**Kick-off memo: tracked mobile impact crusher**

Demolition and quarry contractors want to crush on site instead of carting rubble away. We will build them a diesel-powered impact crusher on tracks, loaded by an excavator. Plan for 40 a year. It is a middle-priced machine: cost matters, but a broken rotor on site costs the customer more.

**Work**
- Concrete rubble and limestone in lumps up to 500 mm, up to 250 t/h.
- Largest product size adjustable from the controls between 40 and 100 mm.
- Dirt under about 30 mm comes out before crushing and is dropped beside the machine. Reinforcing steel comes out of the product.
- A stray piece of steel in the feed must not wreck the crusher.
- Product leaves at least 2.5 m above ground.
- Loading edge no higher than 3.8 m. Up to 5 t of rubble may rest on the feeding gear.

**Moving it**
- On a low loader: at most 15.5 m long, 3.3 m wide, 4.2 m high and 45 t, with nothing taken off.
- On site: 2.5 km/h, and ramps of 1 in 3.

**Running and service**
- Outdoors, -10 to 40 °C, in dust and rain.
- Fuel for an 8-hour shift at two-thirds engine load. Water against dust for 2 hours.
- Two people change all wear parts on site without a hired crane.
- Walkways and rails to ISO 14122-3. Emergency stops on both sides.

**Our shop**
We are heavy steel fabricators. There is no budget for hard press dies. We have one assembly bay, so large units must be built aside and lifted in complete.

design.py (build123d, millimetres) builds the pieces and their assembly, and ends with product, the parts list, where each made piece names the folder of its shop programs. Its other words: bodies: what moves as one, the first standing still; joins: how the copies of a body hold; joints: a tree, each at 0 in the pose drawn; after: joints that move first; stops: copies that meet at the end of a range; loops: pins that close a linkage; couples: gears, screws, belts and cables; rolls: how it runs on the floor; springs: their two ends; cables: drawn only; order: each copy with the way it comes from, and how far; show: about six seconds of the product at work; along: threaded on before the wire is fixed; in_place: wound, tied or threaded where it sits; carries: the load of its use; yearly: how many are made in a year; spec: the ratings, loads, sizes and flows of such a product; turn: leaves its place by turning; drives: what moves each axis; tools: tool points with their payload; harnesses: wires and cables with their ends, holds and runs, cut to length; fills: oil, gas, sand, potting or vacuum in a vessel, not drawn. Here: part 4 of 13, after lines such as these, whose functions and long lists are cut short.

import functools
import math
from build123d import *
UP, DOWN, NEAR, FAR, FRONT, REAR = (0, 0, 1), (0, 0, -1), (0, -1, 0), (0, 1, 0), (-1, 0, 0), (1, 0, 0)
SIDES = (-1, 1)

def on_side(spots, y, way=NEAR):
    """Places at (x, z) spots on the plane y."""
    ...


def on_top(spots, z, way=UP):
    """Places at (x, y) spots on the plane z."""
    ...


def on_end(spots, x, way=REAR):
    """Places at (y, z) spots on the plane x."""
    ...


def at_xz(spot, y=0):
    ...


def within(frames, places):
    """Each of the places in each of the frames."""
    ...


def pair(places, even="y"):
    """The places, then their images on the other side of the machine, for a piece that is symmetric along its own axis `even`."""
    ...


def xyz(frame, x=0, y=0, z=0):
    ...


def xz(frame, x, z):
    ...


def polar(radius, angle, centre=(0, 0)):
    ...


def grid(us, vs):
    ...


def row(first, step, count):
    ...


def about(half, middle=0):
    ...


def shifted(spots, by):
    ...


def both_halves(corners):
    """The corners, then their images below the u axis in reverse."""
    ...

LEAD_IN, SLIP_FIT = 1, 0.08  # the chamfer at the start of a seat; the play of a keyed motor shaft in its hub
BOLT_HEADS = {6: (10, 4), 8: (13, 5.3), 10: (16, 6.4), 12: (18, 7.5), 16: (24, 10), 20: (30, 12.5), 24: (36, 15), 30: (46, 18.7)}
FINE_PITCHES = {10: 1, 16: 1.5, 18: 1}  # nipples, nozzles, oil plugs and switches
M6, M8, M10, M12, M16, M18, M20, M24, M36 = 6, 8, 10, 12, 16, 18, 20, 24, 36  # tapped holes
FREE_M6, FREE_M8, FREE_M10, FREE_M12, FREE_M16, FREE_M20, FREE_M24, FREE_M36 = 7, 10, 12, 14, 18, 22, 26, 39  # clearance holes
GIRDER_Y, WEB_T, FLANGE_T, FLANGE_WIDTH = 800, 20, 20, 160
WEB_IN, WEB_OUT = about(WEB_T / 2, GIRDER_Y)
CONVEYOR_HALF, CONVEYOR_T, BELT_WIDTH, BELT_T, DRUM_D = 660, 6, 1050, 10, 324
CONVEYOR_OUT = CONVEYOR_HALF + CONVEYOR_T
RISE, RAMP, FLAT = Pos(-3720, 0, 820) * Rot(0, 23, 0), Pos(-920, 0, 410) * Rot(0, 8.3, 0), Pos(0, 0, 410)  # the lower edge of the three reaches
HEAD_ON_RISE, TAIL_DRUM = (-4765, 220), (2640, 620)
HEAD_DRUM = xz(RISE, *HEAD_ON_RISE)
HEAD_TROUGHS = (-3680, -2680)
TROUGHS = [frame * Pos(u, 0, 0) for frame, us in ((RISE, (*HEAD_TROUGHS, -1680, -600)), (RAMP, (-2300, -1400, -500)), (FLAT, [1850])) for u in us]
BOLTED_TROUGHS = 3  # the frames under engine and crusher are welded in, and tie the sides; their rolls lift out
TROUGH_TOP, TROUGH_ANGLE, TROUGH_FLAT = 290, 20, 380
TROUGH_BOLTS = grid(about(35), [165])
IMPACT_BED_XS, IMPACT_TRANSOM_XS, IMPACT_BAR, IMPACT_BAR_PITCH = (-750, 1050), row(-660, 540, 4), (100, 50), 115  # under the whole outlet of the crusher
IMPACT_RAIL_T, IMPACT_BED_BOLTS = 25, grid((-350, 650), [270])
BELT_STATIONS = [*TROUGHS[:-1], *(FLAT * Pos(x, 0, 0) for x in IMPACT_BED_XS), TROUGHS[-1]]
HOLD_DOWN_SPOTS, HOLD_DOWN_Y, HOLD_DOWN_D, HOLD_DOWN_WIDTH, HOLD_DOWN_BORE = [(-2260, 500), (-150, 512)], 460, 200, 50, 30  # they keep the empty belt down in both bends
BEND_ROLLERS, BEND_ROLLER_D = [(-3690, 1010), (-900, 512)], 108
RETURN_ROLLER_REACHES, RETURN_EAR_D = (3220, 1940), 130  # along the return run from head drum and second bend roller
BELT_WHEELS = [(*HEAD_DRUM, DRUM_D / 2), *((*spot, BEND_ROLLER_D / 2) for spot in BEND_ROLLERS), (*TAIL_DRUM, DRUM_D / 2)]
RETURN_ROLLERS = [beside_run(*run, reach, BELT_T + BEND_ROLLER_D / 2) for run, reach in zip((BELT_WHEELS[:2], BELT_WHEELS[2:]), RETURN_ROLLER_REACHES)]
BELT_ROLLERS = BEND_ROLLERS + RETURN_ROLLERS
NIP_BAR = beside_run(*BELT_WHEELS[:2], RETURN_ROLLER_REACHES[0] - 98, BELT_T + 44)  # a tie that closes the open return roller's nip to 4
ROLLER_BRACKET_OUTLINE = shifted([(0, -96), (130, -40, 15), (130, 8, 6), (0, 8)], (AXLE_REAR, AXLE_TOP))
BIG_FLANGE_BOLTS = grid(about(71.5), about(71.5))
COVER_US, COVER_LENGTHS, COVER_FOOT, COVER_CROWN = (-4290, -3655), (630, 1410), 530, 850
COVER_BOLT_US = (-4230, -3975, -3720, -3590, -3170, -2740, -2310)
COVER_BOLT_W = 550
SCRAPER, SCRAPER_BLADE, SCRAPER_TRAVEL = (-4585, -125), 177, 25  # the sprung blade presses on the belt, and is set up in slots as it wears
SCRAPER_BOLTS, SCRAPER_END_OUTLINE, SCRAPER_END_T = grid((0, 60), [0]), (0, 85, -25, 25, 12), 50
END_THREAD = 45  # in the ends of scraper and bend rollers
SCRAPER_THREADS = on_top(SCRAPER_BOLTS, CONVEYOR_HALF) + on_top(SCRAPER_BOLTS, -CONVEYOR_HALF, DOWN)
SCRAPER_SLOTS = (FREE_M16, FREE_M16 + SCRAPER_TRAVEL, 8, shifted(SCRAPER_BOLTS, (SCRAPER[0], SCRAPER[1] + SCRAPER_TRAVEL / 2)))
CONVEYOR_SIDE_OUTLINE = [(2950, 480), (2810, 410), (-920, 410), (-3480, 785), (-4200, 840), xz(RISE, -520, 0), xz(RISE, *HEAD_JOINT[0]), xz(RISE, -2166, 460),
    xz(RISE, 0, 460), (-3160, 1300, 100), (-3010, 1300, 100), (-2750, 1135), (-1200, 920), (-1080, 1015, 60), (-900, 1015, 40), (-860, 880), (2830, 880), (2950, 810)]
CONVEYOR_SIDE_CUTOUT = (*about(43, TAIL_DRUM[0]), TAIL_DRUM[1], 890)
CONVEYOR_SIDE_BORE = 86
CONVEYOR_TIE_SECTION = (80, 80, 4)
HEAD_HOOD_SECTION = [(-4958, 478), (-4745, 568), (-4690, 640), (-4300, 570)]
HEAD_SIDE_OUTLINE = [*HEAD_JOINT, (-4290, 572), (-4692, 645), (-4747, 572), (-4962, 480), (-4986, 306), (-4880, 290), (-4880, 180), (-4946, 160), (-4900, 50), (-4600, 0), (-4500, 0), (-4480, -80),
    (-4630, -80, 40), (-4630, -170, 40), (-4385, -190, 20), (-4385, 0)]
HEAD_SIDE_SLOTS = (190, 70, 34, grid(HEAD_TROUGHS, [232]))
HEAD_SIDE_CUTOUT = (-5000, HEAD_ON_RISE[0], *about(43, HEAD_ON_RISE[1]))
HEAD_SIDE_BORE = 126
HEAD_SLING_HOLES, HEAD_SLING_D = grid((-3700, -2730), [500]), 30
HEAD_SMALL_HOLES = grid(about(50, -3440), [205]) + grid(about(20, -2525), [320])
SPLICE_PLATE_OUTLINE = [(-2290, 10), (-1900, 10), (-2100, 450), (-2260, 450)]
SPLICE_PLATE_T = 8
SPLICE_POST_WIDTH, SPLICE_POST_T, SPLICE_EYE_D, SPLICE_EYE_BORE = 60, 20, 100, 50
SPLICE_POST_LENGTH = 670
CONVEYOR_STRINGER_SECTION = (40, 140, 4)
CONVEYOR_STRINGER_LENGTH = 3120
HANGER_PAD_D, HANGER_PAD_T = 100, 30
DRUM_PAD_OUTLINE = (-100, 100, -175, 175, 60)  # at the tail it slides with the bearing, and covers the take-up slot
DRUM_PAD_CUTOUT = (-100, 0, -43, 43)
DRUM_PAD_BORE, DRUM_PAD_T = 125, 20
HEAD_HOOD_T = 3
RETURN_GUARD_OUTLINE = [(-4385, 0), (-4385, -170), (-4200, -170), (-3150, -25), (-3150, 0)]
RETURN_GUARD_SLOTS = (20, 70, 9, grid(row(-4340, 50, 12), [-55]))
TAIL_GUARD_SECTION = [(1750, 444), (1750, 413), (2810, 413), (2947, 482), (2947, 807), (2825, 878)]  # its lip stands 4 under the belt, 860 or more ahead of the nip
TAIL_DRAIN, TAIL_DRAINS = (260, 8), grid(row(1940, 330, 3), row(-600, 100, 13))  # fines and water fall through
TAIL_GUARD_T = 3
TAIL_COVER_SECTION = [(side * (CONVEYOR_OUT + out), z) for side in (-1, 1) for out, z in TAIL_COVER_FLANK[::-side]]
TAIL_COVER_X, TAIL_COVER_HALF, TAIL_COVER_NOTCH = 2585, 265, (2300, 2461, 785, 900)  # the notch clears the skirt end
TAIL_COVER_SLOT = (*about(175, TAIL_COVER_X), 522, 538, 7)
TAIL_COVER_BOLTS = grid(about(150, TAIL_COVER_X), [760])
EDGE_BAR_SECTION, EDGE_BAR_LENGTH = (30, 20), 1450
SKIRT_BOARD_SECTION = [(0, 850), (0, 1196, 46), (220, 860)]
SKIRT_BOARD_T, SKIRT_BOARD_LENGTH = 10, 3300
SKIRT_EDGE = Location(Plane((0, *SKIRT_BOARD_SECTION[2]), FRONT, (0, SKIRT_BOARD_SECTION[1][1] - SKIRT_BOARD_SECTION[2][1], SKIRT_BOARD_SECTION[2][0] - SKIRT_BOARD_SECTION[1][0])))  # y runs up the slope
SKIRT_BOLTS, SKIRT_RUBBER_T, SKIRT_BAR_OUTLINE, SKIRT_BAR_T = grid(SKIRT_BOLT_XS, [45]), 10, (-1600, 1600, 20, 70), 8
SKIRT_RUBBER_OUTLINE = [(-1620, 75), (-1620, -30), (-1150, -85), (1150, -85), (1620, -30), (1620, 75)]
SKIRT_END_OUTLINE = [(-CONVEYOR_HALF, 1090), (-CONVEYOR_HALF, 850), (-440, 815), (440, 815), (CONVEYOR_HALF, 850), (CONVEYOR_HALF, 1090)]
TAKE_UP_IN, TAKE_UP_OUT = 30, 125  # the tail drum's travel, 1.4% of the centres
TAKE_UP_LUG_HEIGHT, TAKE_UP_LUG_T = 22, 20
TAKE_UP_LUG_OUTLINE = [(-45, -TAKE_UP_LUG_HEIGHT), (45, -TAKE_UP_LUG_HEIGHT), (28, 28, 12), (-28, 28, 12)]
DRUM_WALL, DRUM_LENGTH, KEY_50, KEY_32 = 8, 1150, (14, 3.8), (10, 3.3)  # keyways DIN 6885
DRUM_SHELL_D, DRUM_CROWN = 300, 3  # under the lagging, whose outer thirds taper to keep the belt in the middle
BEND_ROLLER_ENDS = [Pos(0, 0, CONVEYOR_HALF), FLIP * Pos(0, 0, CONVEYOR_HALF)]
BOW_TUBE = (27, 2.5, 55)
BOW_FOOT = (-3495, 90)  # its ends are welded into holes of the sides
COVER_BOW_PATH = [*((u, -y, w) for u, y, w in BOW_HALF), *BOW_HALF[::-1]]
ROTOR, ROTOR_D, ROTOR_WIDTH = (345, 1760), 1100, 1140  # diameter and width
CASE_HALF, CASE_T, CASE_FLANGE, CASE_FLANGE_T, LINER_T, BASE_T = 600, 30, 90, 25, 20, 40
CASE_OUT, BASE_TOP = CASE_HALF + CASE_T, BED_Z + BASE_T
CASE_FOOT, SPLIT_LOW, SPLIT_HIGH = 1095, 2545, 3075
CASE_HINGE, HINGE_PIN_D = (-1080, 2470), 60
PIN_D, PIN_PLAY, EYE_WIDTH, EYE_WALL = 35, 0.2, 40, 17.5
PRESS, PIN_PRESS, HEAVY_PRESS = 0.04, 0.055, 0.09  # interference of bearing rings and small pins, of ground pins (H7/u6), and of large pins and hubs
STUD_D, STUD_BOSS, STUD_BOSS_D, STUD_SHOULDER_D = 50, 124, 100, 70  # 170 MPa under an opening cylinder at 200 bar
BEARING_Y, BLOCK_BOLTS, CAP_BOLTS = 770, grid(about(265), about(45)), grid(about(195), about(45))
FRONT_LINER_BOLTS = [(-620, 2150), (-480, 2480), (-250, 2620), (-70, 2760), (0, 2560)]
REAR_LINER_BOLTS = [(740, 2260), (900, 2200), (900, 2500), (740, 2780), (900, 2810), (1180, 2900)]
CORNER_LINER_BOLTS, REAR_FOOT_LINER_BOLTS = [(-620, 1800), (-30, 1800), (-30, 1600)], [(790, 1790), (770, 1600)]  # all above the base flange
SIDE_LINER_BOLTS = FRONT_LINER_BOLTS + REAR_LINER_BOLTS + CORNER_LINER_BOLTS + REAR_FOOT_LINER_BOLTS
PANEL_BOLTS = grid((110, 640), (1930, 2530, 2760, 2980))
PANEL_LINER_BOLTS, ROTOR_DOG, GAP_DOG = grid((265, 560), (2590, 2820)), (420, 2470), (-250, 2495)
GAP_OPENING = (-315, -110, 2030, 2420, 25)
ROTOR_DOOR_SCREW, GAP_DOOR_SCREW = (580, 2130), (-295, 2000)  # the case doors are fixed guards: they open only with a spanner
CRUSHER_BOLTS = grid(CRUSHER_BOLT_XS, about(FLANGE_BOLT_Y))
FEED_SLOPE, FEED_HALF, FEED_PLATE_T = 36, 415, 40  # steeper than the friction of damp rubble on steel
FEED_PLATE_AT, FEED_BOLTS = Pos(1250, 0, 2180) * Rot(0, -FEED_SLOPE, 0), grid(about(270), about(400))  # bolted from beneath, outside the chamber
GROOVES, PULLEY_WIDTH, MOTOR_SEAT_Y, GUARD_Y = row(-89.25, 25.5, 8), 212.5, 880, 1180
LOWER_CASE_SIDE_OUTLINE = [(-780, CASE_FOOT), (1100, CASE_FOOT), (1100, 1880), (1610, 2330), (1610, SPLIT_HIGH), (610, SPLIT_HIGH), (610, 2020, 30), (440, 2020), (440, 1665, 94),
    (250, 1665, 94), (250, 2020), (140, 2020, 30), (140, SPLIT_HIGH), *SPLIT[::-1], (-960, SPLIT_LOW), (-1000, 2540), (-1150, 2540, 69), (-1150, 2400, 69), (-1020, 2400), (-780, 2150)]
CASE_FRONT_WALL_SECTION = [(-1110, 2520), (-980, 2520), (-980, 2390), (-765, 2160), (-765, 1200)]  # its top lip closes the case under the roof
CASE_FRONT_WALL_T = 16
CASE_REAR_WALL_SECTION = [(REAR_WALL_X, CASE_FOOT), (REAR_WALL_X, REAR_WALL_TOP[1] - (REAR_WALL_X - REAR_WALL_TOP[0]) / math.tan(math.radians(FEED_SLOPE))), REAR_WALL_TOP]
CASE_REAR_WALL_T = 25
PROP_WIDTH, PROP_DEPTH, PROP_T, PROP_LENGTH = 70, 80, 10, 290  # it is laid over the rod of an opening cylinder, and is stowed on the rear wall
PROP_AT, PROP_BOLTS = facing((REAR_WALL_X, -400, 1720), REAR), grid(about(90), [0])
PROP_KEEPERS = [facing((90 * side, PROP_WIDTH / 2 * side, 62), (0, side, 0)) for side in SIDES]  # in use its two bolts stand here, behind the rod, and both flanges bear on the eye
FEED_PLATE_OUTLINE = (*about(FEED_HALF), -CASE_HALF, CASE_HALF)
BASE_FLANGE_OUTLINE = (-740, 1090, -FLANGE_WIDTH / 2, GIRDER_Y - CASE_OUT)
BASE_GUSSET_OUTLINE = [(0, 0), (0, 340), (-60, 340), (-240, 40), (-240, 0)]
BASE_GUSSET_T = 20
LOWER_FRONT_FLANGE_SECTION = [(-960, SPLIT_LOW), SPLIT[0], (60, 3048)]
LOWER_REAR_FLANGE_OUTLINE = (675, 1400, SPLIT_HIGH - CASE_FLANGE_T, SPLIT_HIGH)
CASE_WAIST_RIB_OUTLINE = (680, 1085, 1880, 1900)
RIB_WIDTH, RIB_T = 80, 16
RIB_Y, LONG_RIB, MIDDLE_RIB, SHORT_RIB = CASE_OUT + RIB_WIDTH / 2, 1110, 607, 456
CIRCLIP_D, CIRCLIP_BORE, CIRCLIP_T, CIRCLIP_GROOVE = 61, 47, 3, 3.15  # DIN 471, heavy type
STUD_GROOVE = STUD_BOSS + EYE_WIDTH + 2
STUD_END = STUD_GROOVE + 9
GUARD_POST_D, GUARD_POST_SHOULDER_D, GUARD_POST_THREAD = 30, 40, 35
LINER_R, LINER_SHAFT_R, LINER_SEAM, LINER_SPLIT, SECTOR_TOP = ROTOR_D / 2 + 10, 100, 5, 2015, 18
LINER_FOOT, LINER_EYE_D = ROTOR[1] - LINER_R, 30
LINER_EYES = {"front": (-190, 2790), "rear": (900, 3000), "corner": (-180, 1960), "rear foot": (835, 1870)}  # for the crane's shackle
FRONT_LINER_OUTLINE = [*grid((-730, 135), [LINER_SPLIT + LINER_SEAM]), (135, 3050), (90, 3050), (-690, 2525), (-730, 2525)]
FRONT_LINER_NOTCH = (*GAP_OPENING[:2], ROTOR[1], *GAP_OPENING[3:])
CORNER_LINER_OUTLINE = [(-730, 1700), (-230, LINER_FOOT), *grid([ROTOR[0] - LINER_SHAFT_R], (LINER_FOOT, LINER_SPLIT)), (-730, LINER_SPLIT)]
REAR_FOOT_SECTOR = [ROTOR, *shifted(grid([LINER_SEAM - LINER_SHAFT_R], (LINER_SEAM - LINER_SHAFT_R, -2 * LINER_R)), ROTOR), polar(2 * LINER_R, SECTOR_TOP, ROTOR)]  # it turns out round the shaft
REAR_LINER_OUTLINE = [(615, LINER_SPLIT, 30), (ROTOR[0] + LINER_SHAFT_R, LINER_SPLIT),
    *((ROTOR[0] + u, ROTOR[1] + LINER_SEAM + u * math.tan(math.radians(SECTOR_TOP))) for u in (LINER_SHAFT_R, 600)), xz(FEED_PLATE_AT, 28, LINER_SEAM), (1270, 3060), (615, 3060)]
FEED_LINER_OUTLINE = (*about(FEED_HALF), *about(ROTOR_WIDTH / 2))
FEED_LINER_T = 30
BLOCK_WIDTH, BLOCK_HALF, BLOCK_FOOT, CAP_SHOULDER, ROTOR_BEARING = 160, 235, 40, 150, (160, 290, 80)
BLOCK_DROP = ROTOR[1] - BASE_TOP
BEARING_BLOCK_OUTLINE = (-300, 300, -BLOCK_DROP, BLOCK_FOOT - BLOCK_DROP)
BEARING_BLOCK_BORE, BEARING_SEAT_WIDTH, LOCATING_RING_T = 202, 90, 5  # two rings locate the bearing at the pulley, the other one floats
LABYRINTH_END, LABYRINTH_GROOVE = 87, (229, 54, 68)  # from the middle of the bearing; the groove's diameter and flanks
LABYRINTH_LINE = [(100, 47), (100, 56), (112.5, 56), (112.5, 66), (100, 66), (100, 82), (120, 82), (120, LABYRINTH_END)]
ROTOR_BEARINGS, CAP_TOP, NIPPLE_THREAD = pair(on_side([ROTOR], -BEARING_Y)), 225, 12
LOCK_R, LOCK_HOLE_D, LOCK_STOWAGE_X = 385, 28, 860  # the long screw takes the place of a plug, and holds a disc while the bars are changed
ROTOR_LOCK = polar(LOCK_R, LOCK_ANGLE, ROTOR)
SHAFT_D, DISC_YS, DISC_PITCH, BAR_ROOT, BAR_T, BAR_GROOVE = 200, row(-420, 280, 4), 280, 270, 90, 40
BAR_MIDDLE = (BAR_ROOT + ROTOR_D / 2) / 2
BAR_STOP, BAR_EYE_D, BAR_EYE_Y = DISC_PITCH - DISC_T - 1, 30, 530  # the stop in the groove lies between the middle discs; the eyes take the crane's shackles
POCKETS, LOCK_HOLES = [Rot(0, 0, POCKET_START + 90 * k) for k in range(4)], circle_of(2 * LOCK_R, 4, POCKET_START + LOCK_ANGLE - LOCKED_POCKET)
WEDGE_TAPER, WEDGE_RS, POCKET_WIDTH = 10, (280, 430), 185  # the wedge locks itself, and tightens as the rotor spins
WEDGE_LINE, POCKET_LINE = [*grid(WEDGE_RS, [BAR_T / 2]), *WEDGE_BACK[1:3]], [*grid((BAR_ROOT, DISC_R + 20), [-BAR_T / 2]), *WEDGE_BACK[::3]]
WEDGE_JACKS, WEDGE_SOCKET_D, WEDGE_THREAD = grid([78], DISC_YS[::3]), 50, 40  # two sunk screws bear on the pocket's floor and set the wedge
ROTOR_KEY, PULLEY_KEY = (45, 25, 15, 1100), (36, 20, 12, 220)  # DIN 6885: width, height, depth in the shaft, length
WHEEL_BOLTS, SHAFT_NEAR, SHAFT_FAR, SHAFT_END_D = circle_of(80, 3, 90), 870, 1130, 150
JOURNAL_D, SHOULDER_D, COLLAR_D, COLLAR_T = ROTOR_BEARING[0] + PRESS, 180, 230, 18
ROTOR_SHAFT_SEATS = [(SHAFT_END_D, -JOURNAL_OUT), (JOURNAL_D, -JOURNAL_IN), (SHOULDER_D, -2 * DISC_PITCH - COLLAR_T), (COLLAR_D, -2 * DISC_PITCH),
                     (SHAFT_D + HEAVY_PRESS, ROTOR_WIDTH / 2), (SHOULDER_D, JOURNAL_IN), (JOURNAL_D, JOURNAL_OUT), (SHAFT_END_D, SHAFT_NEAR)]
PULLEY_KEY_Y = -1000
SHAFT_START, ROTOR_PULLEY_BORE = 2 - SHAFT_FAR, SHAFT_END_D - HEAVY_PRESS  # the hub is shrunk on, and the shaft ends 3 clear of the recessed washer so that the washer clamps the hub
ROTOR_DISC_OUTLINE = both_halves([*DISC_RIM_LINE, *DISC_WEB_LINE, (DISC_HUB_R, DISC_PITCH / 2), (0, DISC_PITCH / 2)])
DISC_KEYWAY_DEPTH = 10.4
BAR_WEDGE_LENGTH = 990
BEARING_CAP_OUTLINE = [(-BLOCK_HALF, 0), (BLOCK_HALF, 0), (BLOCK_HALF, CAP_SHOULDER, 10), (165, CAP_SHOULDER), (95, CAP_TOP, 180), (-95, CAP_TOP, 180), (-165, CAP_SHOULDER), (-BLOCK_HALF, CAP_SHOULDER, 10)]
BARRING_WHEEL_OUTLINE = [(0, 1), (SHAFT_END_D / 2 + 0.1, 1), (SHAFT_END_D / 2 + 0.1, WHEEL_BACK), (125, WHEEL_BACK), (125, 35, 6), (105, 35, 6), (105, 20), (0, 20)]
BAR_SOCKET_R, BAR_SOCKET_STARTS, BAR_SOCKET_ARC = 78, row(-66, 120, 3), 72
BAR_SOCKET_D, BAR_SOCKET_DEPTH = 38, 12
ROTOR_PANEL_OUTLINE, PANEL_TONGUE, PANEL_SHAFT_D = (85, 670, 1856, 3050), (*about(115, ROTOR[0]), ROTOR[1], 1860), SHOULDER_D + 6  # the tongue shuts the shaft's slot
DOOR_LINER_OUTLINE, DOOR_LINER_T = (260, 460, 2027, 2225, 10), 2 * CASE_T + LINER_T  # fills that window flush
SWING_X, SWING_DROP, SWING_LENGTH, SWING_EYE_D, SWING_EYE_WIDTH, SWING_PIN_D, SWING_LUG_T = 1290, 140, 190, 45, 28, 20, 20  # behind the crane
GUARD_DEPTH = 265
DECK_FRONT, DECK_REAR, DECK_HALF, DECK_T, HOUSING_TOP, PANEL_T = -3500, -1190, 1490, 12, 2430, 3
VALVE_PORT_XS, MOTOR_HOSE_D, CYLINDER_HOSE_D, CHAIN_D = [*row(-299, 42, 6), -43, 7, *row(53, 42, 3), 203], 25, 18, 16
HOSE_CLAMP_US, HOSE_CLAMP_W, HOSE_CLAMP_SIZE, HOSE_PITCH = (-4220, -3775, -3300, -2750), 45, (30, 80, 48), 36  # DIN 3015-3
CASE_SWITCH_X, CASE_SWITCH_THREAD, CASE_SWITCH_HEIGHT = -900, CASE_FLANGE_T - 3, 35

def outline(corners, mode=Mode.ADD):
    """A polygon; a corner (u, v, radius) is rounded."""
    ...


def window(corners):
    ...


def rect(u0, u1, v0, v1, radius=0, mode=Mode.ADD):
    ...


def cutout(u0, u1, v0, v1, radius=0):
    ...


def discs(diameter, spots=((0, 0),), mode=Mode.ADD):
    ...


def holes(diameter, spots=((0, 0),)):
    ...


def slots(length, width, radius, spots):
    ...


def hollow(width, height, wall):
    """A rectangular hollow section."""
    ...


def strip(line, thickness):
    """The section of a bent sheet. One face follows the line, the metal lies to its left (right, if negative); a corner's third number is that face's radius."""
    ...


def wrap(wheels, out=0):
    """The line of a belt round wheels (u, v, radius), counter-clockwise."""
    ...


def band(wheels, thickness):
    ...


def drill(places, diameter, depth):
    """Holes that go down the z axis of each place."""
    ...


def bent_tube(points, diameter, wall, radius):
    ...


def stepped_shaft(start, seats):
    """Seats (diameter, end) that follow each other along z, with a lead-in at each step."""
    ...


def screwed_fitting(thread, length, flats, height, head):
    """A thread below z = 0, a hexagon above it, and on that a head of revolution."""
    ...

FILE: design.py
# ---------------------------------------------------------------- Main conveyor


def make_conveyor_side():
    travel, middle = TAKE_UP_IN + TAKE_UP_OUT, (TAIL_DRUM[0] + (TAKE_UP_OUT - TAKE_UP_IN) / 2, TAIL_DRUM[1])
    with BuildPart() as part:
        with BuildSketch(Plane.XZ):
            outline(CONVEYOR_SIDE_OUTLINE)
            discs(RETURN_EAR_D, [RETURN_ROLLERS[0], NIP_BAR])
            holes(FREE_M12, [xz(t, *b) for t in TROUGHS[len(HEAD_TROUGHS):BOLTED_TROUGHS] for b in TROUGH_BOLTS])
            holes(FREE_M16, BELT_ROLLERS + [xz(FLAT, *spot) for spot in IMPACT_BED_BOLTS])
            slots(travel + FREE_M16, FREE_M16, 8, shifted(BIG_FLANGE_BOLTS, middle))
            slots(travel + CONVEYOR_SIDE_BORE, CONVEYOR_SIDE_BORE, 40, [middle])
            cutout(*CONVEYOR_SIDE_CUTOUT)
            holes(M6, TAIL_COVER_BOLTS)
        extrude(amount=CONVEYOR_T / 2, both=True)
    return part.part


def make_conveyor_tie():
    with BuildPart() as part:
        with BuildSketch(Plane.XZ):
            hollow(*CONVEYOR_TIE_SECTION)
        extrude(amount=CONVEYOR_HALF, both=True)
    return part.part


def make_head_side():
    with BuildPart() as part:
        with BuildSketch(Plane.XZ):
            outline(HEAD_SIDE_OUTLINE)
            holes(FREE_M12, [(u + du, w) for u in HEAD_TROUGHS for du, w in TROUGH_BOLTS])
            slots(*HEAD_SIDE_SLOTS)
            holes(FREE_M16, shifted(BIG_FLANGE_BOLTS, HEAD_ON_RISE))
            slots(*SCRAPER_SLOTS)
            holes(HEAD_SIDE_BORE, [HEAD_ON_RISE])
            holes(HEAD_SLING_D, HEAD_SLING_HOLES)
            holes(FREE_M12, HEAD_SMALL_HOLES)
            cutout(*HEAD_SIDE_CUTOUT)
            holes(BOW_TUBE[0], [BOW_FOOT])
            holes(M6, grid(COVER_BOLT_US, [COVER_BOLT_W]))
        extrude(amount=CONVEYOR_T / 2, both=True)
    return part.part


def make_splice_plate():
    with BuildPart() as part:
        with BuildSketch(Plane.XZ):
            outline(SPLICE_PLATE_OUTLINE)
        extrude(amount=SPLICE_PLATE_T / 2, both=True)
    return part.part


def make_splice_post():
    """Stiffens the conveyor's side, and ends in the eye by which the conveyor is slung."""
    with BuildPart() as part:
        with BuildSketch(Plane.XZ):
            rect(*about(SPLICE_POST_WIDTH / 2), 0, SPLICE_POST_LENGTH)
            discs(SPLICE_EYE_D, [(0, SPLICE_POST_LENGTH)])
            holes(SPLICE_EYE_BORE, [(0, SPLICE_POST_LENGTH)])
        extrude(amount=SPLICE_POST_T / 2, both=True)
    return part.part


def make_conveyor_stringer():
    with BuildPart() as part:
        with BuildSketch(Plane.YZ):
            hollow(*CONVEYOR_STRINGER_SECTION)
        extrude(amount=-CONVEYOR_STRINGER_LENGTH)
    return part.part


def make_hanger_pad():
    with BuildPart() as part:
        with BuildSketch():
            discs(HANGER_PAD_D)
            holes(M24)
        extrude(amount=HANGER_PAD_T)
    return part.part


def make_drum_pad():
    with BuildPart() as part:
        with BuildSketch():
            rect(*DRUM_PAD_OUTLINE)
            holes(DRUM_PAD_BORE)
            cutout(*DRUM_PAD_CUTOUT)
            holes(M16, BIG_FLANGE_BOLTS)
        extrude(amount=-DRUM_PAD_T)
    return part.part


def make_head_hood():
    with BuildPart() as part:
        with BuildSketch(Plane.XZ):
            strip(HEAD_HOOD_SECTION, -HEAD_HOOD_T)
        extrude(amount=CONVEYOR_HALF, both=True)
    return part.part


def make_return_guard():
    """Keeps hands from the nip behind the scraper."""
    with BuildPart() as part:
        with BuildSketch(Plane.XZ):
            outline(RETURN_GUARD_OUTLINE)
            slots(*RETURN_GUARD_SLOTS)
        extrude(amount=CONVEYOR_T / 2, both=True)
    return part.part


def make_tail_guard():
    with BuildPart() as part:
        with BuildSketch(Plane.XZ):
            strip(TAIL_GUARD_SECTION, TAIL_GUARD_T)
        extrude(amount=CONVEYOR_HALF, both=True)
        with BuildSketch(Plane.XY.offset(TAIL_GUARD_SECTION[1][1])):
            with Locations(*TAIL_DRAINS):
                SlotOverall(*TAIL_DRAIN)
        extrude(amount=TAIL_GUARD_T, mode=Mode.SUBTRACT)
    return part.part

def make_tail_cover():
    """Shuts the top between skirt end and tail guard, the slots through which the drum goes in, and the take-ups."""
    with BuildPart() as part:
        with BuildSketch(Plane.YZ.offset(TAIL_COVER_X)):
            strip(TAIL_COVER_SECTION, TAIL_GUARD_T)
        extrude(amount=TAIL_COVER_HALF, both=True)
        with BuildSketch(Plane.XZ):
            rect(*TAIL_COVER_NOTCH)
            rect(*TAIL_COVER_SLOT)
        extrude(amount=WEB_OUT, both=True, mode=Mode.SUBTRACT)
        drill(pair(on_side(TAIL_COVER_BOLTS, -CONVEYOR_OUT - TAIL_GUARD_T)), FREE_M6, TAIL_GUARD_T)
    return part.part


def make_conveyor_edge_bar():
    with BuildPart() as part:
        with BuildSketch(Plane.YZ):
            Rectangle(*EDGE_BAR_SECTION)
        extrude(amount=EDGE_BAR_LENGTH)
    return part.part


def make_skirt_board():
    # leads the product onto the belt
    with BuildPart() as part:
        with BuildSketch(Plane.YZ):
            strip(SKIRT_BOARD_SECTION, -SKIRT_BOARD_T)
        extrude(amount=SKIRT_BOARD_LENGTH / 2, both=True)
        drill(within(SKIRT_EDGE, on_top(SKIRT_BOLTS, 0)), M10, SKIRT_BOARD_T)
    return part.part


def make_skirt_end():
    """Keeps stones from rolling back into the tail drum."""
    with BuildPart() as part:
        with BuildSketch(Plane.YZ):
            outline(SKIRT_END_OUTLINE)
        extrude(amount=SKIRT_BOARD_T)
    return part.part


def make_skirt_rubber():
    with BuildPart() as part:
        with BuildSketch():
            outline(SKIRT_RUBBER_OUTLINE)
            holes(FREE_M10, SKIRT_BOLTS)
        extrude(amount=SKIRT_RUBBER_T)
    return part.part


def make_skirt_bar():
    with BuildPart() as part:
        with BuildSketch():
            rect(*SKIRT_BAR_OUTLINE)
            holes(FREE_M10, SKIRT_BOLTS)
        extrude(amount=SKIRT_BAR_T)
    return part.part


def make_take_up_lug():
    with BuildPart() as part:
        with BuildSketch():
            outline(TAKE_UP_LUG_OUTLINE)
            holes(M24)
        extrude(amount=TAKE_UP_LUG_T)
    return part.part


def drum_shell(diameter, wall, length):
    with BuildPart() as part:
        with BuildSketch():
            discs(diameter)
            holes(diameter - 2 * wall)
        extrude(amount=length / 2, both=True)
    return part.part


def drum_stub(disc, journal, shoulder, end):
    """An end disc with its journal; z = 0 is the end of the shell."""
    with BuildPart() as part:
        with BuildSketch(Plane.XZ):
            outline([(0, -25), (disc / 2 - 0.2, -25), (disc / 2 - 0.2, -5), (journal / 2 + 10, -5, 8), (journal / 2 + 10, shoulder), (journal / 2, shoulder), (journal / 2, end - 2), (journal / 2 - 2, end), (0, end)])
        revolve(axis=Axis.Z)
    return part.part


def drum_hub(disc, shaft, key, end):
    """An end disc whose keyed hub takes the motor's shaft."""
    with BuildPart() as part:
        with BuildSketch(Plane.XZ):
            outline([(0, -25), (disc / 2 - 0.2, -25), (disc / 2 - 0.2, -5), (shaft, -5, 8), (shaft, end), (0, end)])
        revolve(axis=Axis.Z)
        with BuildSketch(Plane.XY.offset(end)):
            discs(shaft)
            rect(0, shaft / 2 + key[1], *about(key[0] / 2))
        extrude(amount=-end - 25, mode=Mode.SUBTRACT)
    return part.part


def make_drum_shell():
    return drum_shell(DRUM_SHELL_D, DRUM_WALL, DRUM_LENGTH)


def make_drum_lagging():
    with BuildPart() as part:
        with BuildSketch(Plane.XZ):
            outline(both_halves([(DRUM_D / 2, DRUM_LENGTH / 6), (DRUM_D / 2 - DRUM_CROWN, DRUM_LENGTH / 2), (DRUM_SHELL_D / 2 + 0.05, DRUM_LENGTH / 2)]))
        revolve(axis=Axis.Z)
    return part.part


def make_drum_stub():
    return drum_stub(DRUM_SHELL_D - 2 * DRUM_WALL, 60, 95, 165)


def make_drum_hub():
    return drum_hub(DRUM_SHELL_D - 2 * DRUM_WALL, 50, KEY_50, 60)


def flange_housing(side, bolts, hole, foot, boss, height, seat):
    with BuildPart() as part:
        with BuildSketch():
            rect(*about(side / 2), *about(side / 2), 14)
            holes(hole, bolts)
        extrude(amount=foot)
        with BuildSketch():
            discs(boss)
        extrude(amount=height)
        with BuildSketch(Plane.XZ):
            outline([(0, 0), (seat / 2 - 8, 0), (seat / 2 - 8, 12), (seat / 2, 12), (seat / 2, height - 4), (seat / 2 - 8, height - 4), (seat / 2 - 8, height), (0, height)])
        revolve(axis=Axis.Z, mode=Mode.SUBTRACT)
    return part.part


def flange_insert(bore, seat, height, top):
    with BuildPart() as part:
        with BuildSketch(Plane.XZ):
            outline([(bore / 2, 4), (seat / 2 - 9, 4), (seat / 2 - 9, 12.1), (seat / 2 - 0.05, 12.1), (seat / 2 - 0.05, height - 4.1), (seat / 2 - 9, height - 4.1), (seat / 2 - 9, top), (bore / 2, top)])
        revolve(axis=Axis.Z)
    return part.part


def motor_case(side, bolts, hole, foot, spigot, body, length, shaft):
    """A flanged hydraulic motor; its shaft points to -z."""
    with BuildPart() as part:
        with BuildSketch():
            rect(*about(side / 2), *about(side / 2), 14)
            holes(hole, bolts)
        extrude(amount=foot)
        with BuildSketch(Plane.XZ):
            outline([(0, -8), (spigot / 2 - 0.05, -8), (spigot / 2 - 0.05, 1), (body / 2, 1), (body / 2, length, 10), (0, length)])
        revolve(axis=Axis.Z)
        with BuildSketch(Plane.XY.offset(length - 70)):  # port block
            rect(0, body / 2 + 18, -35, 35, 5)
        extrude(amount=55)
        with BuildSketch(Plane.XZ):
            outline([(0, -8), (shaft / 2 + 0.05, -8), (shaft / 2 + 0.05, 20), (shaft / 2 + 8, 20), (shaft / 2 + 8, 50), (0, 50)])
        revolve(axis=Axis.Z, mode=Mode.SUBTRACT)
    return part.part


def motor_shaft(shaft, key, length, keyed):
    radius = (shaft - SLIP_FIT) / 2
    with BuildPart() as part:
        with BuildSketch(Plane.XZ):
            outline([(0, -length), (radius - LEAD_IN, -length), (radius, LEAD_IN - length), (radius, 20.1), (shaft / 2 + 7.9, 20.1), (shaft / 2 + 7.9, 49.9), (0, 49.9)])
        revolve(axis=Axis.Z)
        with BuildSketch(Plane.YZ):  # key
            with Locations((0, keyed / 2 + LEAD_IN - length)):
                SlotOverall(keyed - 2 * LEAD_IN, key[0] - SLIP_FIT, rotation=90)
        extrude(amount=shaft / 2 + key[1] - 0.3)
    return part.part


def make_drum_bearing_housing():
    return flange_housing(175, BIG_FLANGE_BOLTS, 19, 20, 145, 48, 100)


def make_drum_bearing_insert():
    return flange_insert(60, 100, 48, 69)


def make_conveyor_motor():
    return motor_case(180, BIG_FLANGE_BOLTS, FREE_M16, 20, 125, 150, 170, 50)


def make_conveyor_motor_shaft():
    return motor_shaft(50, KEY_50, 112, 78)


def make_troughing_set():
    with BuildPart() as part:
        with BuildSketch(Plane.YZ):  # frame
            outline([(-650, 150), (650, 150), (650, 190), (575, 190), (575, 385), (550, 385), (550, 190), (205, 190), (205, 255), (188, 255), (188, 190), (-188, 190),
                (-188, 255), (-205, 255), (-205, 190), (-550, 190), (-550, 385), (-575, 385), (-575, 190), (-650, 190)])
        extrude(amount=20, both=True)
        for y in (CONVEYOR_HALF - 15, -CONVEYOR_HALF):
            with BuildSketch(Plane.XZ.offset(y)):
                rect(-55, 55, 145, 195)
                holes(M12, TROUGH_BOLTS)
            extrude(amount=15)
        wings = [Pos(0, s * TROUGH_FLAT / 2, TROUGH_TOP) * Rot(s * TROUGH_ANGLE, 0, 0) * Pos(0, s * 180, -45.5) for s in SIDES]
        with Locations(*within([Pos(0, 0, TROUGH_TOP - 45.5), *wings], Rot(90, 0, 0))):
            Cylinder(44.5, 340)
            Cylinder(10, 390)
    return part.part


def make_impact_bed():
    """Rubber bars with sliding faces, on troughed transoms between two rails."""
    top, rail_in = TROUGH_TOP - 1, CONVEYOR_HALF - IMPACT_RAIL_T
    wing = Pos(TROUGH_FLAT / 2, top) * Rot(0, 0, TROUGH_ANGLE)
    seat = [(TROUGH_FLAT / 2, top - IMPACT_BAR[1] + 2), xyz(wing, 350, 2 - IMPACT_BAR[1])[:2], (rail_in, 305), (rail_in, 150)]
    with BuildPart() as part:
        with BuildSketch(*(Plane.YZ.offset(x) for x in IMPACT_TRANSOM_XS)):
            outline([*seat, *((-y, z) for y, z in seat[::-1])])
        extrude(amount=10, both=True)
        with BuildSketch(Plane.YZ.offset(IMPACT_BED_XS[0])):
            rect(rail_in, CONVEYOR_HALF, 235, 305)
            with Locations(Pos(0, top), Pos(IMPACT_BAR_PITCH, top), *(wing * Pos(v, 0) for v in row(60, IMPACT_BAR_PITCH, 3))):
                Rectangle(*IMPACT_BAR, align=(Align.CENTER, Align.MAX))
            mirror(about=Plane.YZ)
        extrude(amount=IMPACT_BED_XS[1] - IMPACT_BED_XS[0], dir=REAR)
        drill(pair(on_side(IMPACT_BED_BOLTS, -CONVEYOR_HALF)), M16, IMPACT_RAIL_T)
    return part.part


def make_hold_down_axle():
    journal, hub, seat = HOLD_DOWN_BORE / 2, HOLD_DOWN_WIDTH / 2 + 5.1, CONVEYOR_HALF - HOLD_DOWN_Y
    with BuildPart() as part:
        with BuildSketch(Plane.XZ):
            outline([(0, -hub - 10), (24, -hub - 10, 3), (24, -hub), (journal, -hub), (journal, hub), (22, hub), (22, seat - 10, 10), (55, seat - 10), (55, seat), (0, seat)])
        revolve(axis=Axis.Z)
    return part.part


def make_hold_down_wheel():
    half = HOLD_DOWN_WIDTH / 2
    with BuildPart() as part:
        with BuildSketch(Plane.XZ):
            outline(both_halves([(HOLD_DOWN_D / 2, half, half - 1), (60, half), (55, 8), (35, 8), (32, half + 5), (HOLD_DOWN_BORE / 2 + 0.05, half + 5)]))
        revolve(axis=Axis.Z)
    return part.part


def make_bend_roller_shaft():
    with BuildPart() as part:
        with BuildSketch():
            discs(30)
        extrude(amount=CONVEYOR_HALF, both=True)
        with BuildSketch():
            discs(40)
        extrude(amount=(DRUM_LENGTH - 41) / 2, both=True)
        drill(BEND_ROLLER_ENDS, M16, END_THREAD)
    return part.part


def make_bend_roller():
    with BuildPart() as part:
        with BuildSketch():
            discs(BEND_ROLLER_D)
            holes(30.1)
        extrude(amount=DRUM_LENGTH / 2, both=True)
        with BuildSketch():
            discs(BEND_ROLLER_D - 7)
        extrude(amount=(DRUM_LENGTH - 40) / 2, both=True, mode=Mode.SUBTRACT)
    return part.part


def make_roller_bracket():
    # carries the rear return roller behind the axle beam
    x, z = RETURN_ROLLERS[1]
    with BuildPart() as part:
        with BuildSketch(Plane.XZ):
            outline(ROLLER_BRACKET_OUTLINE)
            holes(FREE_M16, [(x, z)])
            cutout(*about(FREE_M16 / 2, x), z, z + FREE_M16)
        extrude(amount=CONVEYOR_T / 2, both=True)
    return part.part


def make_main_belt():
    with BuildPart() as part:
        crests = [RISE * Pos(HEAD_ON_RISE[0], 0, HEAD_ON_RISE[1] + DRUM_D / 2), at_xz(TAIL_DRUM) * Pos(0, 0, DRUM_D / 2)]
        with BuildSketch(Plane.XZ):  # return run and the turns round the drums
            band(BELT_WHEELS, BELT_T)
            discs(DRUM_D + 2 * BELT_T, [HEAD_DRUM, TAIL_DRUM])
            holes(DRUM_D, [HEAD_DRUM, TAIL_DRUM])
            add(Face(wrap(BELT_WHEELS)) - Face(Wire.make_polygon([HEAD_DRUM, xz(crests[0], 0, 50), xz(crests[0], -300, 50)])) - Face(Wire.make_polygon([TAIL_DRUM,
                xz(crests[1], 300, 50), xz(crests[1], 0, 50)])), mode=Mode.SUBTRACT)
            window([HEAD_DRUM, TAIL_DRUM, xz(crests[1], 0, 100), xz(crests[0], 0, 100)])
        extrude(amount=BELT_WIDTH / 2, both=True)
        sections = []
        for frame, angle in [(crests[0], 0), (crests[0] * Pos(40, 0, 0), 0), *((t * Pos(0, 0, TROUGH_TOP), TROUGH_ANGLE) for t in BELT_STATIONS), (crests[1] * Pos(-40, 0, 0), 0), (crests[1], 0)]:  # troughed run
            edge = polar((BELT_WIDTH - TROUGH_FLAT) / 2, angle, (TROUGH_FLAT / 2, 0))
            under = [(-edge[0], edge[1]), (-TROUGH_FLAT / 2, 0), (TROUGH_FLAT / 2, 0), edge]
            sections.append(Wire.make_polygon([xyz(frame, 0, y, z) for y, z in under + shifted(under[::-1], (0, BELT_T))]))
        add(Solid.make_loft(sections, ruled=True))
    return part.part


def belt_cover(start, length):
    with BuildPart() as part:
        with BuildSketch(Plane.YZ.offset(start)):
            strip([(-CONVEYOR_OUT, COVER_FOOT), (-CONVEYOR_OUT, 620, 60), (-420, COVER_CROWN, 300), (420, COVER_CROWN, 300), (CONVEYOR_OUT, 620, 60), (CONVEYOR_OUT, COVER_FOOT)], 2)
        extrude(amount=length)
        with BuildSketch(Plane.XZ):
            discs(FREE_M6, grid(COVER_BOLT_US, [COVER_BOLT_W]))
        extrude(amount=WEB_IN, both=True, mode=Mode.SUBTRACT)
    return part.part


def make_short_belt_cover():
    return belt_cover(COVER_US[0], COVER_LENGTHS[0])


def make_long_belt_cover():
    return belt_cover(COVER_US[1], COVER_LENGTHS[1])


def make_cover_bow():
    """Guards the covers against the loader's bucket."""
    return bent_tube(COVER_BOW_PATH, *BOW_TUBE)


def make_belt_scraper():
    with BuildPart() as part:
        with BuildSketch():
            discs(70)
        extrude(amount=CONVEYOR_HALF, both=True)
        with BuildSketch():
            outline([(-14, 0), (14, 0), (4, SCRAPER_BLADE), (-4, SCRAPER_BLADE)])
        extrude(amount=BELT_WIDTH / 2, both=True)
        with BuildSketch(Plane.XY.offset(-CONVEYOR_HALF), Plane.XY.offset(CONVEYOR_HALF - SCRAPER_END_T)):  # torque arms
            rect(*SCRAPER_END_OUTLINE)
        extrude(amount=SCRAPER_END_T)
        drill(SCRAPER_THREADS, M16, END_THREAD)
    return part.part


def make_hose_clamp():
    length, width, height = HOSE_CLAMP_SIZE
    with BuildPart() as part:
        with BuildSketch():
            RectangleRounded(length, width, 4)
        extrude(amount=height)
        with BuildSketch(Plane.XY.offset(height)):  # head of its screw
            RegularPolygon(BOLT_HEADS[M8][0] / 2, 6, major_radius=False)
        extrude(amount=BOLT_HEADS[M8][1])
        drill(on_end(grid(about(HOSE_PITCH / 2), [height / 2]), length / 2), MOTOR_HOSE_D, length)
    return part.part


# ---------------------------------------------------------------- Crusher


def make_lower_case_side():
    with BuildPart() as part:
        with BuildSketch(Plane.XZ):
            outline(LOWER_CASE_SIDE_OUTLINE)
            cutout(*GAP_OPENING)
            holes(HINGE_PIN_D + PIN_PLAY, [CASE_HINGE])
            holes(FREE_M20, SIDE_LINER_BOLTS)
            holes(M20, [*PANEL_BOLTS, GAP_DOG])
            holes(M16, [GAP_DOOR_SCREW])
            holes(M24, [ROTOR_LOCK])
        extrude(amount=CASE_T / 2, both=True)
    return part.part


def make_case_front_wall():
    with BuildPart() as part:
        with BuildSketch(Plane.XZ):
            strip(CASE_FRONT_WALL_SECTION, CASE_FRONT_WALL_T)
        extrude(amount=CASE_HALF, both=True)
    return part.part


def make_case_rear_wall():
    with BuildPart() as part:
        with BuildSketch(Plane.XZ):
            strip(CASE_REAR_WALL_SECTION, CASE_REAR_WALL_T)
        extrude(amount=CASE_HALF, both=True)
        drill(within(PROP_AT, on_top(PROP_BOLTS, 0)), M12, CASE_REAR_WALL_T)
    return part.part


def make_case_prop():
    """Keeps the upper case open if a cylinder fails."""
    with BuildPart() as part:
        with BuildSketch(Plane.YZ):
            rect(*about(PROP_WIDTH / 2), 0, PROP_DEPTH)
            cutout(*about(PROP_WIDTH / 2 - PROP_T), PROP_T, PROP_DEPTH)
        extrude(amount=PROP_LENGTH / 2, both=True)
        drill(on_top(PROP_BOLTS, PROP_T), FREE_M12, PROP_T)
        drill(PROP_KEEPERS, M12, PROP_T)
    return part.part


def make_feed_plate():
    with BuildPart() as part:
        with BuildSketch():
            rect(*FEED_PLATE_OUTLINE)
            holes(FREE_M24, FEED_BOLTS)
        extrude(amount=-FEED_PLATE_T)
    return part.part


def make_base_flange():
    with BuildPart() as part:
        with BuildSketch():
            rect(*BASE_FLANGE_OUTLINE)
            holes(FREE_M20, CRUSHER_BOLTS)
            holes(M24, shifted(BLOCK_BOLTS, (ROTOR[0], GIRDER_Y - BEARING_Y)))
        extrude(amount=BASE_T / 2, both=True)
    return part.part


def make_base_gusset():
    with BuildPart() as part:
        with BuildSketch(Plane.YZ):
            outline(BASE_GUSSET_OUTLINE)
        extrude(amount=BASE_GUSSET_T / 2, both=True)
    return part.part


def make_lower_front_flange():
    with BuildPart() as part:
        with BuildSketch(Plane.XZ):
            strip(LOWER_FRONT_FLANGE_SECTION, -CASE_FLANGE_T)
        extrude(amount=CASE_FLANGE / 2, both=True)
        drill([Pos(CASE_SWITCH_X, 0, SPLIT_LOW)], M18, CASE_FLANGE_T)  # for the switch that senses the upper flange
    return part.part


def swing_slot(side):
    with BuildPart() as part:
        with BuildSketch(Plane.XY.offset(SPLIT_HIGH)):
            with Locations((SWING_X, side * CASE_FLANGE / 2)):
                SlotCenterToCenter(CASE_FLANGE, FREE_M24, rotation=90)
        extrude(amount=CASE_FLANGE_T, both=True)
    return part.part


def make_lower_rear_flange():
    with BuildPart() as part:
        with BuildSketch(Plane.XZ):
            rect(*LOWER_REAR_FLANGE_OUTLINE)
        extrude(amount=CASE_FLANGE / 2, both=True)
        add(swing_slot(-1), mode=Mode.SUBTRACT)
    return part.part


def make_case_waist_rib():
    with BuildPart() as part:
        with BuildSketch(Plane.XZ):
            rect(*CASE_WAIST_RIB_OUTLINE)
        extrude(amount=CASE_FLANGE / 2, both=True)
        drill([Pos(LOCK_STOWAGE_X, 0, CASE_WAIST_RIB_OUTLINE[3])], M24, CASE_FLANGE_T)
    return part.part


def case_rib(length):
    with BuildPart() as part:
        with BuildSketch(Plane.YZ):
            rect(*about(RIB_WIDTH / 2), 0, length)
        extrude(amount=RIB_T / 2, both=True)
    return part.part


def make_long_case_rib():
    return case_rib(LONG_RIB)


def make_cylinder_stud():
    with BuildPart() as part:
        with BuildSketch(Plane.XZ):
            outline([(0, 0), (STUD_BOSS_D / 2, 0), (STUD_BOSS_D / 2, STUD_BOSS - 30), (STUD_SHOULDER_D / 2, STUD_BOSS), (STUD_D / 2, STUD_BOSS), (STUD_D / 2, STUD_END), (0, STUD_END)])
            cutout(CIRCLIP_BORE / 2, STUD_D, STUD_GROOVE, STUD_GROOVE + CIRCLIP_GROOVE)
        revolve(axis=Axis.Z)
        chamfer(part.edges().group_by(Axis.Z)[-1], LEAD_IN)
    return part.part


def make_guard_post():
    with BuildPart() as part:
        with BuildSketch():
            discs(GUARD_POST_D)
        extrude(amount=CASE_OUT - GUARD_Y)
        with BuildSketch(Plane.XY.offset(CASE_OUT - GUARD_Y)):  # shoulder
            discs(GUARD_POST_SHOULDER_D)
        extrude(amount=GUARD_Y - GUARD_DEPTH - PANEL_T - CASE_OUT)
        drill([Pos()], M12, GUARD_POST_THREAD)
    return part.part


def make_front_liner():
    with BuildPart() as part:
        with BuildSketch(Plane.XZ):
            outline(FRONT_LINER_OUTLINE)
            cutout(*FRONT_LINER_NOTCH)
            holes(M20, FRONT_LINER_BOLTS)
            holes(LINER_EYE_D, [LINER_EYES["front"]])
        extrude(amount=LINER_T / 2, both=True)
    return part.part


def make_rear_liner():
    with BuildPart() as part:
        with BuildSketch(Plane.XZ):
            outline(REAR_LINER_OUTLINE)
            holes(M20, REAR_LINER_BOLTS)
            holes(LINER_EYE_D, [LINER_EYES["rear"]])
        extrude(amount=LINER_T / 2, both=True)
    return part.part


def make_corner_liner():
    with BuildPart() as part:
        with BuildSketch(Plane.XZ):
            outline(CORNER_LINER_OUTLINE)
            holes(M20, CORNER_LINER_BOLTS)
            holes(LINER_EYE_D, [LINER_EYES["corner"]])
        extrude(amount=LINER_T / 2, both=True)
    return part.part


def make_rear_foot_liner():
    with BuildPart() as part:
        with BuildSketch(Plane.XZ):
            discs(2 * LINER_R, [ROTOR])
            holes(2 * LINER_SHAFT_R, [ROTOR])
            outline(REAR_FOOT_SECTOR, Mode.INTERSECT)
            holes(M20, REAR_FOOT_LINER_BOLTS)
            holes(LOCK_HOLE_D, [ROTOR_LOCK])
            holes(LINER_EYE_D, [LINER_EYES["rear foot"]])
        extrude(amount=LINER_T / 2, both=True)
    return part.part


def make_feed_liner():
    with BuildPart() as part:
        with BuildSketch():
            rect(*FEED_LINER_OUTLINE)
            holes(M24, FEED_BOLTS)
        extrude(amount=FEED_LINER_T)
    return part.part


def bearing_room():
    """The bearing's seat between the grooves of its two labyrinths."""
    with BuildPart() as part:
        with BuildSketch():
            rect(0, BEARING_BLOCK_BORE / 2 - 1, *about(BLOCK_WIDTH / 2))
            rect(0, ROTOR_BEARING[1] / 2, *about(BEARING_SEAT_WIDTH / 2 + 0.1))
            for side in SIDES:
                rect(0, LABYRINTH_GROOVE[0] / 2, side * LABYRINTH_GROOVE[1], side * LABYRINTH_GROOVE[2])
        revolve(axis=Axis.Y)
    return part.part


def make_bearing_block():
    with BuildPart() as part:
        with BuildSketch(Plane.XZ):
            rect(-BLOCK_HALF, BLOCK_HALF, -BLOCK_DROP, 0)
            rect(*BEARING_BLOCK_OUTLINE)
            holes(BEARING_BLOCK_BORE)
        extrude(amount=BLOCK_WIDTH / 2, both=True)
        add(bearing_room(), mode=Mode.SUBTRACT)
        drill(on_top(BLOCK_BOLTS, BLOCK_FOOT - BLOCK_DROP), FREE_M24, BLOCK_FOOT)
        drill(on_top(CAP_BOLTS, 0), M24, 65)
    return part.part


def parallel_key(size, shaft, middle=0):
    with BuildPart() as part:
        with BuildSketch(Plane.YZ.offset(shaft / 2 - size[2])):
            with Locations((0, middle)):
                SlotOverall(size[3], size[0], rotation=90)
        extrude(amount=size[1])
    return part.part


def make_rotor_shaft():
    with BuildPart() as part:
        add(stepped_shaft(SHAFT_START, ROTOR_SHAFT_SEATS))
        add([parallel_key(ROTOR_KEY, SHAFT_D), parallel_key(PULLEY_KEY, SHAFT_END_D, PULLEY_KEY_Y)], mode=Mode.SUBTRACT)
        drill(on_top(WHEEL_BOLTS, SHAFT_NEAR) + on_top(WHEEL_BOLTS, SHAFT_START, DOWN), M16, 40)
    return part.part


def make_rotor_key():
    return parallel_key(ROTOR_KEY, SHAFT_D)


def make_rotor_disc():
    with BuildPart() as part:
        with BuildSketch(Plane.XZ):
            outline(ROTOR_DISC_OUTLINE)
        revolve(axis=Axis.Z)
        with BuildSketch():  # bore, and four pockets with a rib that enters the bar's groove
            with Locations(*POCKETS):
                outline(POCKET_LINE)
            holes(BAR_GROOVE, [xyz(pocket, BAR_MIDDLE, -BAR_T / 2)[:2] for pocket in POCKETS])
            discs(LOCK_HOLE_D, LOCK_HOLES)
            discs(SHAFT_D)
            rect(0, SHAFT_D / 2 + DISC_KEYWAY_DEPTH, *about(ROTOR_KEY[0] / 2))
        extrude(amount=DISC_PITCH / 2, both=True, mode=Mode.SUBTRACT)
    return part.part


def make_blow_bar():
    # reversible; martensitic cast steel
    with BuildPart() as part:
        with BuildSketch():
            rect(BAR_ROOT, ROTOR_D / 2, *about(BAR_T / 2), 6)
        extrude(amount=ROTOR_WIDTH / 2, both=True)
        for side in SIDES:
            with BuildSketch(Plane.XY.offset(side * BAR_STOP / 2)):  # groove
                discs(BAR_GROOVE, [(BAR_MIDDLE, -BAR_T / 2)])
            extrude(amount=side * ROTOR_WIDTH / 2, mode=Mode.SUBTRACT)
        drill(on_side(grid([BAR_MIDDLE], about(BAR_EYE_Y)), BAR_T / 2, FAR), BAR_EYE_D, BAR_T)
    return part.part


def make_bar_wedge():
    with BuildPart() as part:
        with BuildSketch():
            outline(WEDGE_LINE)
        extrude(amount=BAR_WEDGE_LENGTH / 2, both=True)
        drill(on_end(WEDGE_JACKS, WEDGE_RS[1]), WEDGE_SOCKET_D, WEDGE_RS[1] - WEDGE_RS[0] - WEDGE_THREAD)
        drill(on_end(WEDGE_JACKS, WEDGE_RS[0], FRONT), M20, WEDGE_THREAD)
    return part.part


def inner_ring(bore, outside, width):
    with BuildPart() as part:
        race, rim = 0.32 * bore + 0.18 * outside, 0.08 * bore + 0.42 * outside
        with BuildSketch(Plane.XZ):
            outline([(bore / 2, -width / 2), (race, -width / 2), (race, -0.35 * width), (rim, -0.35 * width), (rim, 0.35 * width), (race, 0.35 * width), (race, width / 2), (bore / 2, width / 2)])
        revolve(axis=Axis.Z)
    return part.part


def outer_ring(bore, outside, width):
    with BuildPart() as part:
        with BuildSketch():
            discs(outside)
            holes(0.3 * bore + 0.7 * outside)
        extrude(amount=width / 2, both=True)
        with BuildSketch():
            discs(0.16 * bore + 0.84 * outside + 0.1)
        extrude(amount=(0.7 * width + 0.2) / 2, both=True, mode=Mode.SUBTRACT)
    return part.part


def make_rotor_bearing_inner_ring():
    return inner_ring(*ROTOR_BEARING)


def make_rotor_bearing_outer_ring():
    return outer_ring(*ROTOR_BEARING)


def make_locating_ring():
    with BuildPart() as part:
        with BuildSketch():
            discs(ROTOR_BEARING[1] - 0.2)
            holes(ROTOR_BEARING[1] - 22)
        extrude(amount=LOCATING_RING_T)
    return part.part

def make_inner_labyrinth():
    with BuildPart() as part:
        with BuildSketch(Plane.XZ):
            outline([((SHOULDER_D - HEAVY_PRESS) / 2, LABYRINTH_LINE[0][1]), *LABYRINTH_LINE, ((SHOULDER_D - HEAVY_PRESS) / 2, LABYRINTH_END)])
        revolve(axis=Axis.Z)
    return part.part


def make_outer_labyrinth():
    # also the spacer through which pulley or barring wheel clamps the inner ring
    with BuildPart() as part:
        with BuildSketch(Plane.XZ):
            outline([((SHAFT_END_D - HEAVY_PRESS) / 2, ROTOR_BEARING[2] / 2), (90, ROTOR_BEARING[2] / 2), (90, LABYRINTH_LINE[0][1]), *LABYRINTH_LINE, ((SHAFT_END_D - HEAVY_PRESS) / 2, LABYRINTH_END)])
        revolve(axis=Axis.Z)
    return part.part


def make_grease_nipple():
    return screwed_fitting(M10, 5.5, 11, 3, [(2.5, 5), (3.25, 8), (2, 10), (0, 10)])


def make_bearing_cap():
    with BuildPart() as part:
        with BuildSketch(Plane.XZ):
            outline(BEARING_CAP_OUTLINE)
            holes(BEARING_BLOCK_BORE)
        extrude(amount=BLOCK_WIDTH / 2, both=True)
        add(bearing_room(), mode=Mode.SUBTRACT)
        drill(on_top(CAP_BOLTS, CAP_SHOULDER), FREE_M24, CAP_SHOULDER)
        drill([Pos(0, 0, CAP_TOP)], M10, NIPPLE_THREAD)  # grease way to the groove in the outer ring
        drill([Pos(0, 0, CAP_TOP)], M10 - FINE_PITCHES[M10], CAP_TOP)
    return part.part


def make_barring_wheel():
    """Turns the rotor by hand, and holds bearing and pulley on their seats."""
    with BuildPart() as part:
        with BuildSketch(Plane.XZ):
            outline(BARRING_WHEEL_OUTLINE)
        revolve(axis=Axis.Z)
        with BuildSketch(Plane.XY.offset(20)):  # bar sockets between three spokes
            for start in BAR_SOCKET_STARTS:
                SlotArc(Edge.make_circle(BAR_SOCKET_R, start_angle=start, end_angle=start + BAR_SOCKET_ARC), BAR_SOCKET_D)
        extrude(amount=-BAR_SOCKET_DEPTH, mode=Mode.SUBTRACT)
        drill(on_top(WHEEL_BOLTS, 20), FREE_M16, 20)
    return part.part


def rotor_panel(opening, tapped_spots=()):
    with BuildPart() as part:
        with BuildSketch(Plane.XZ):
            rect(*ROTOR_PANEL_OUTLINE)
            rect(*PANEL_TONGUE)
            holes(PANEL_SHAFT_D, [ROTOR])
            holes(FREE_M20, PANEL_BOLTS + PANEL_LINER_BOLTS)
            cutout(*opening)
            for size, spot in tapped_spots:
                holes(size, [spot])
        extrude(amount=CASE_T / 2, both=True)
    return part.part


def make_far_rotor_panel():
    return rotor_panel(DOOR_LINER_OUTLINE)
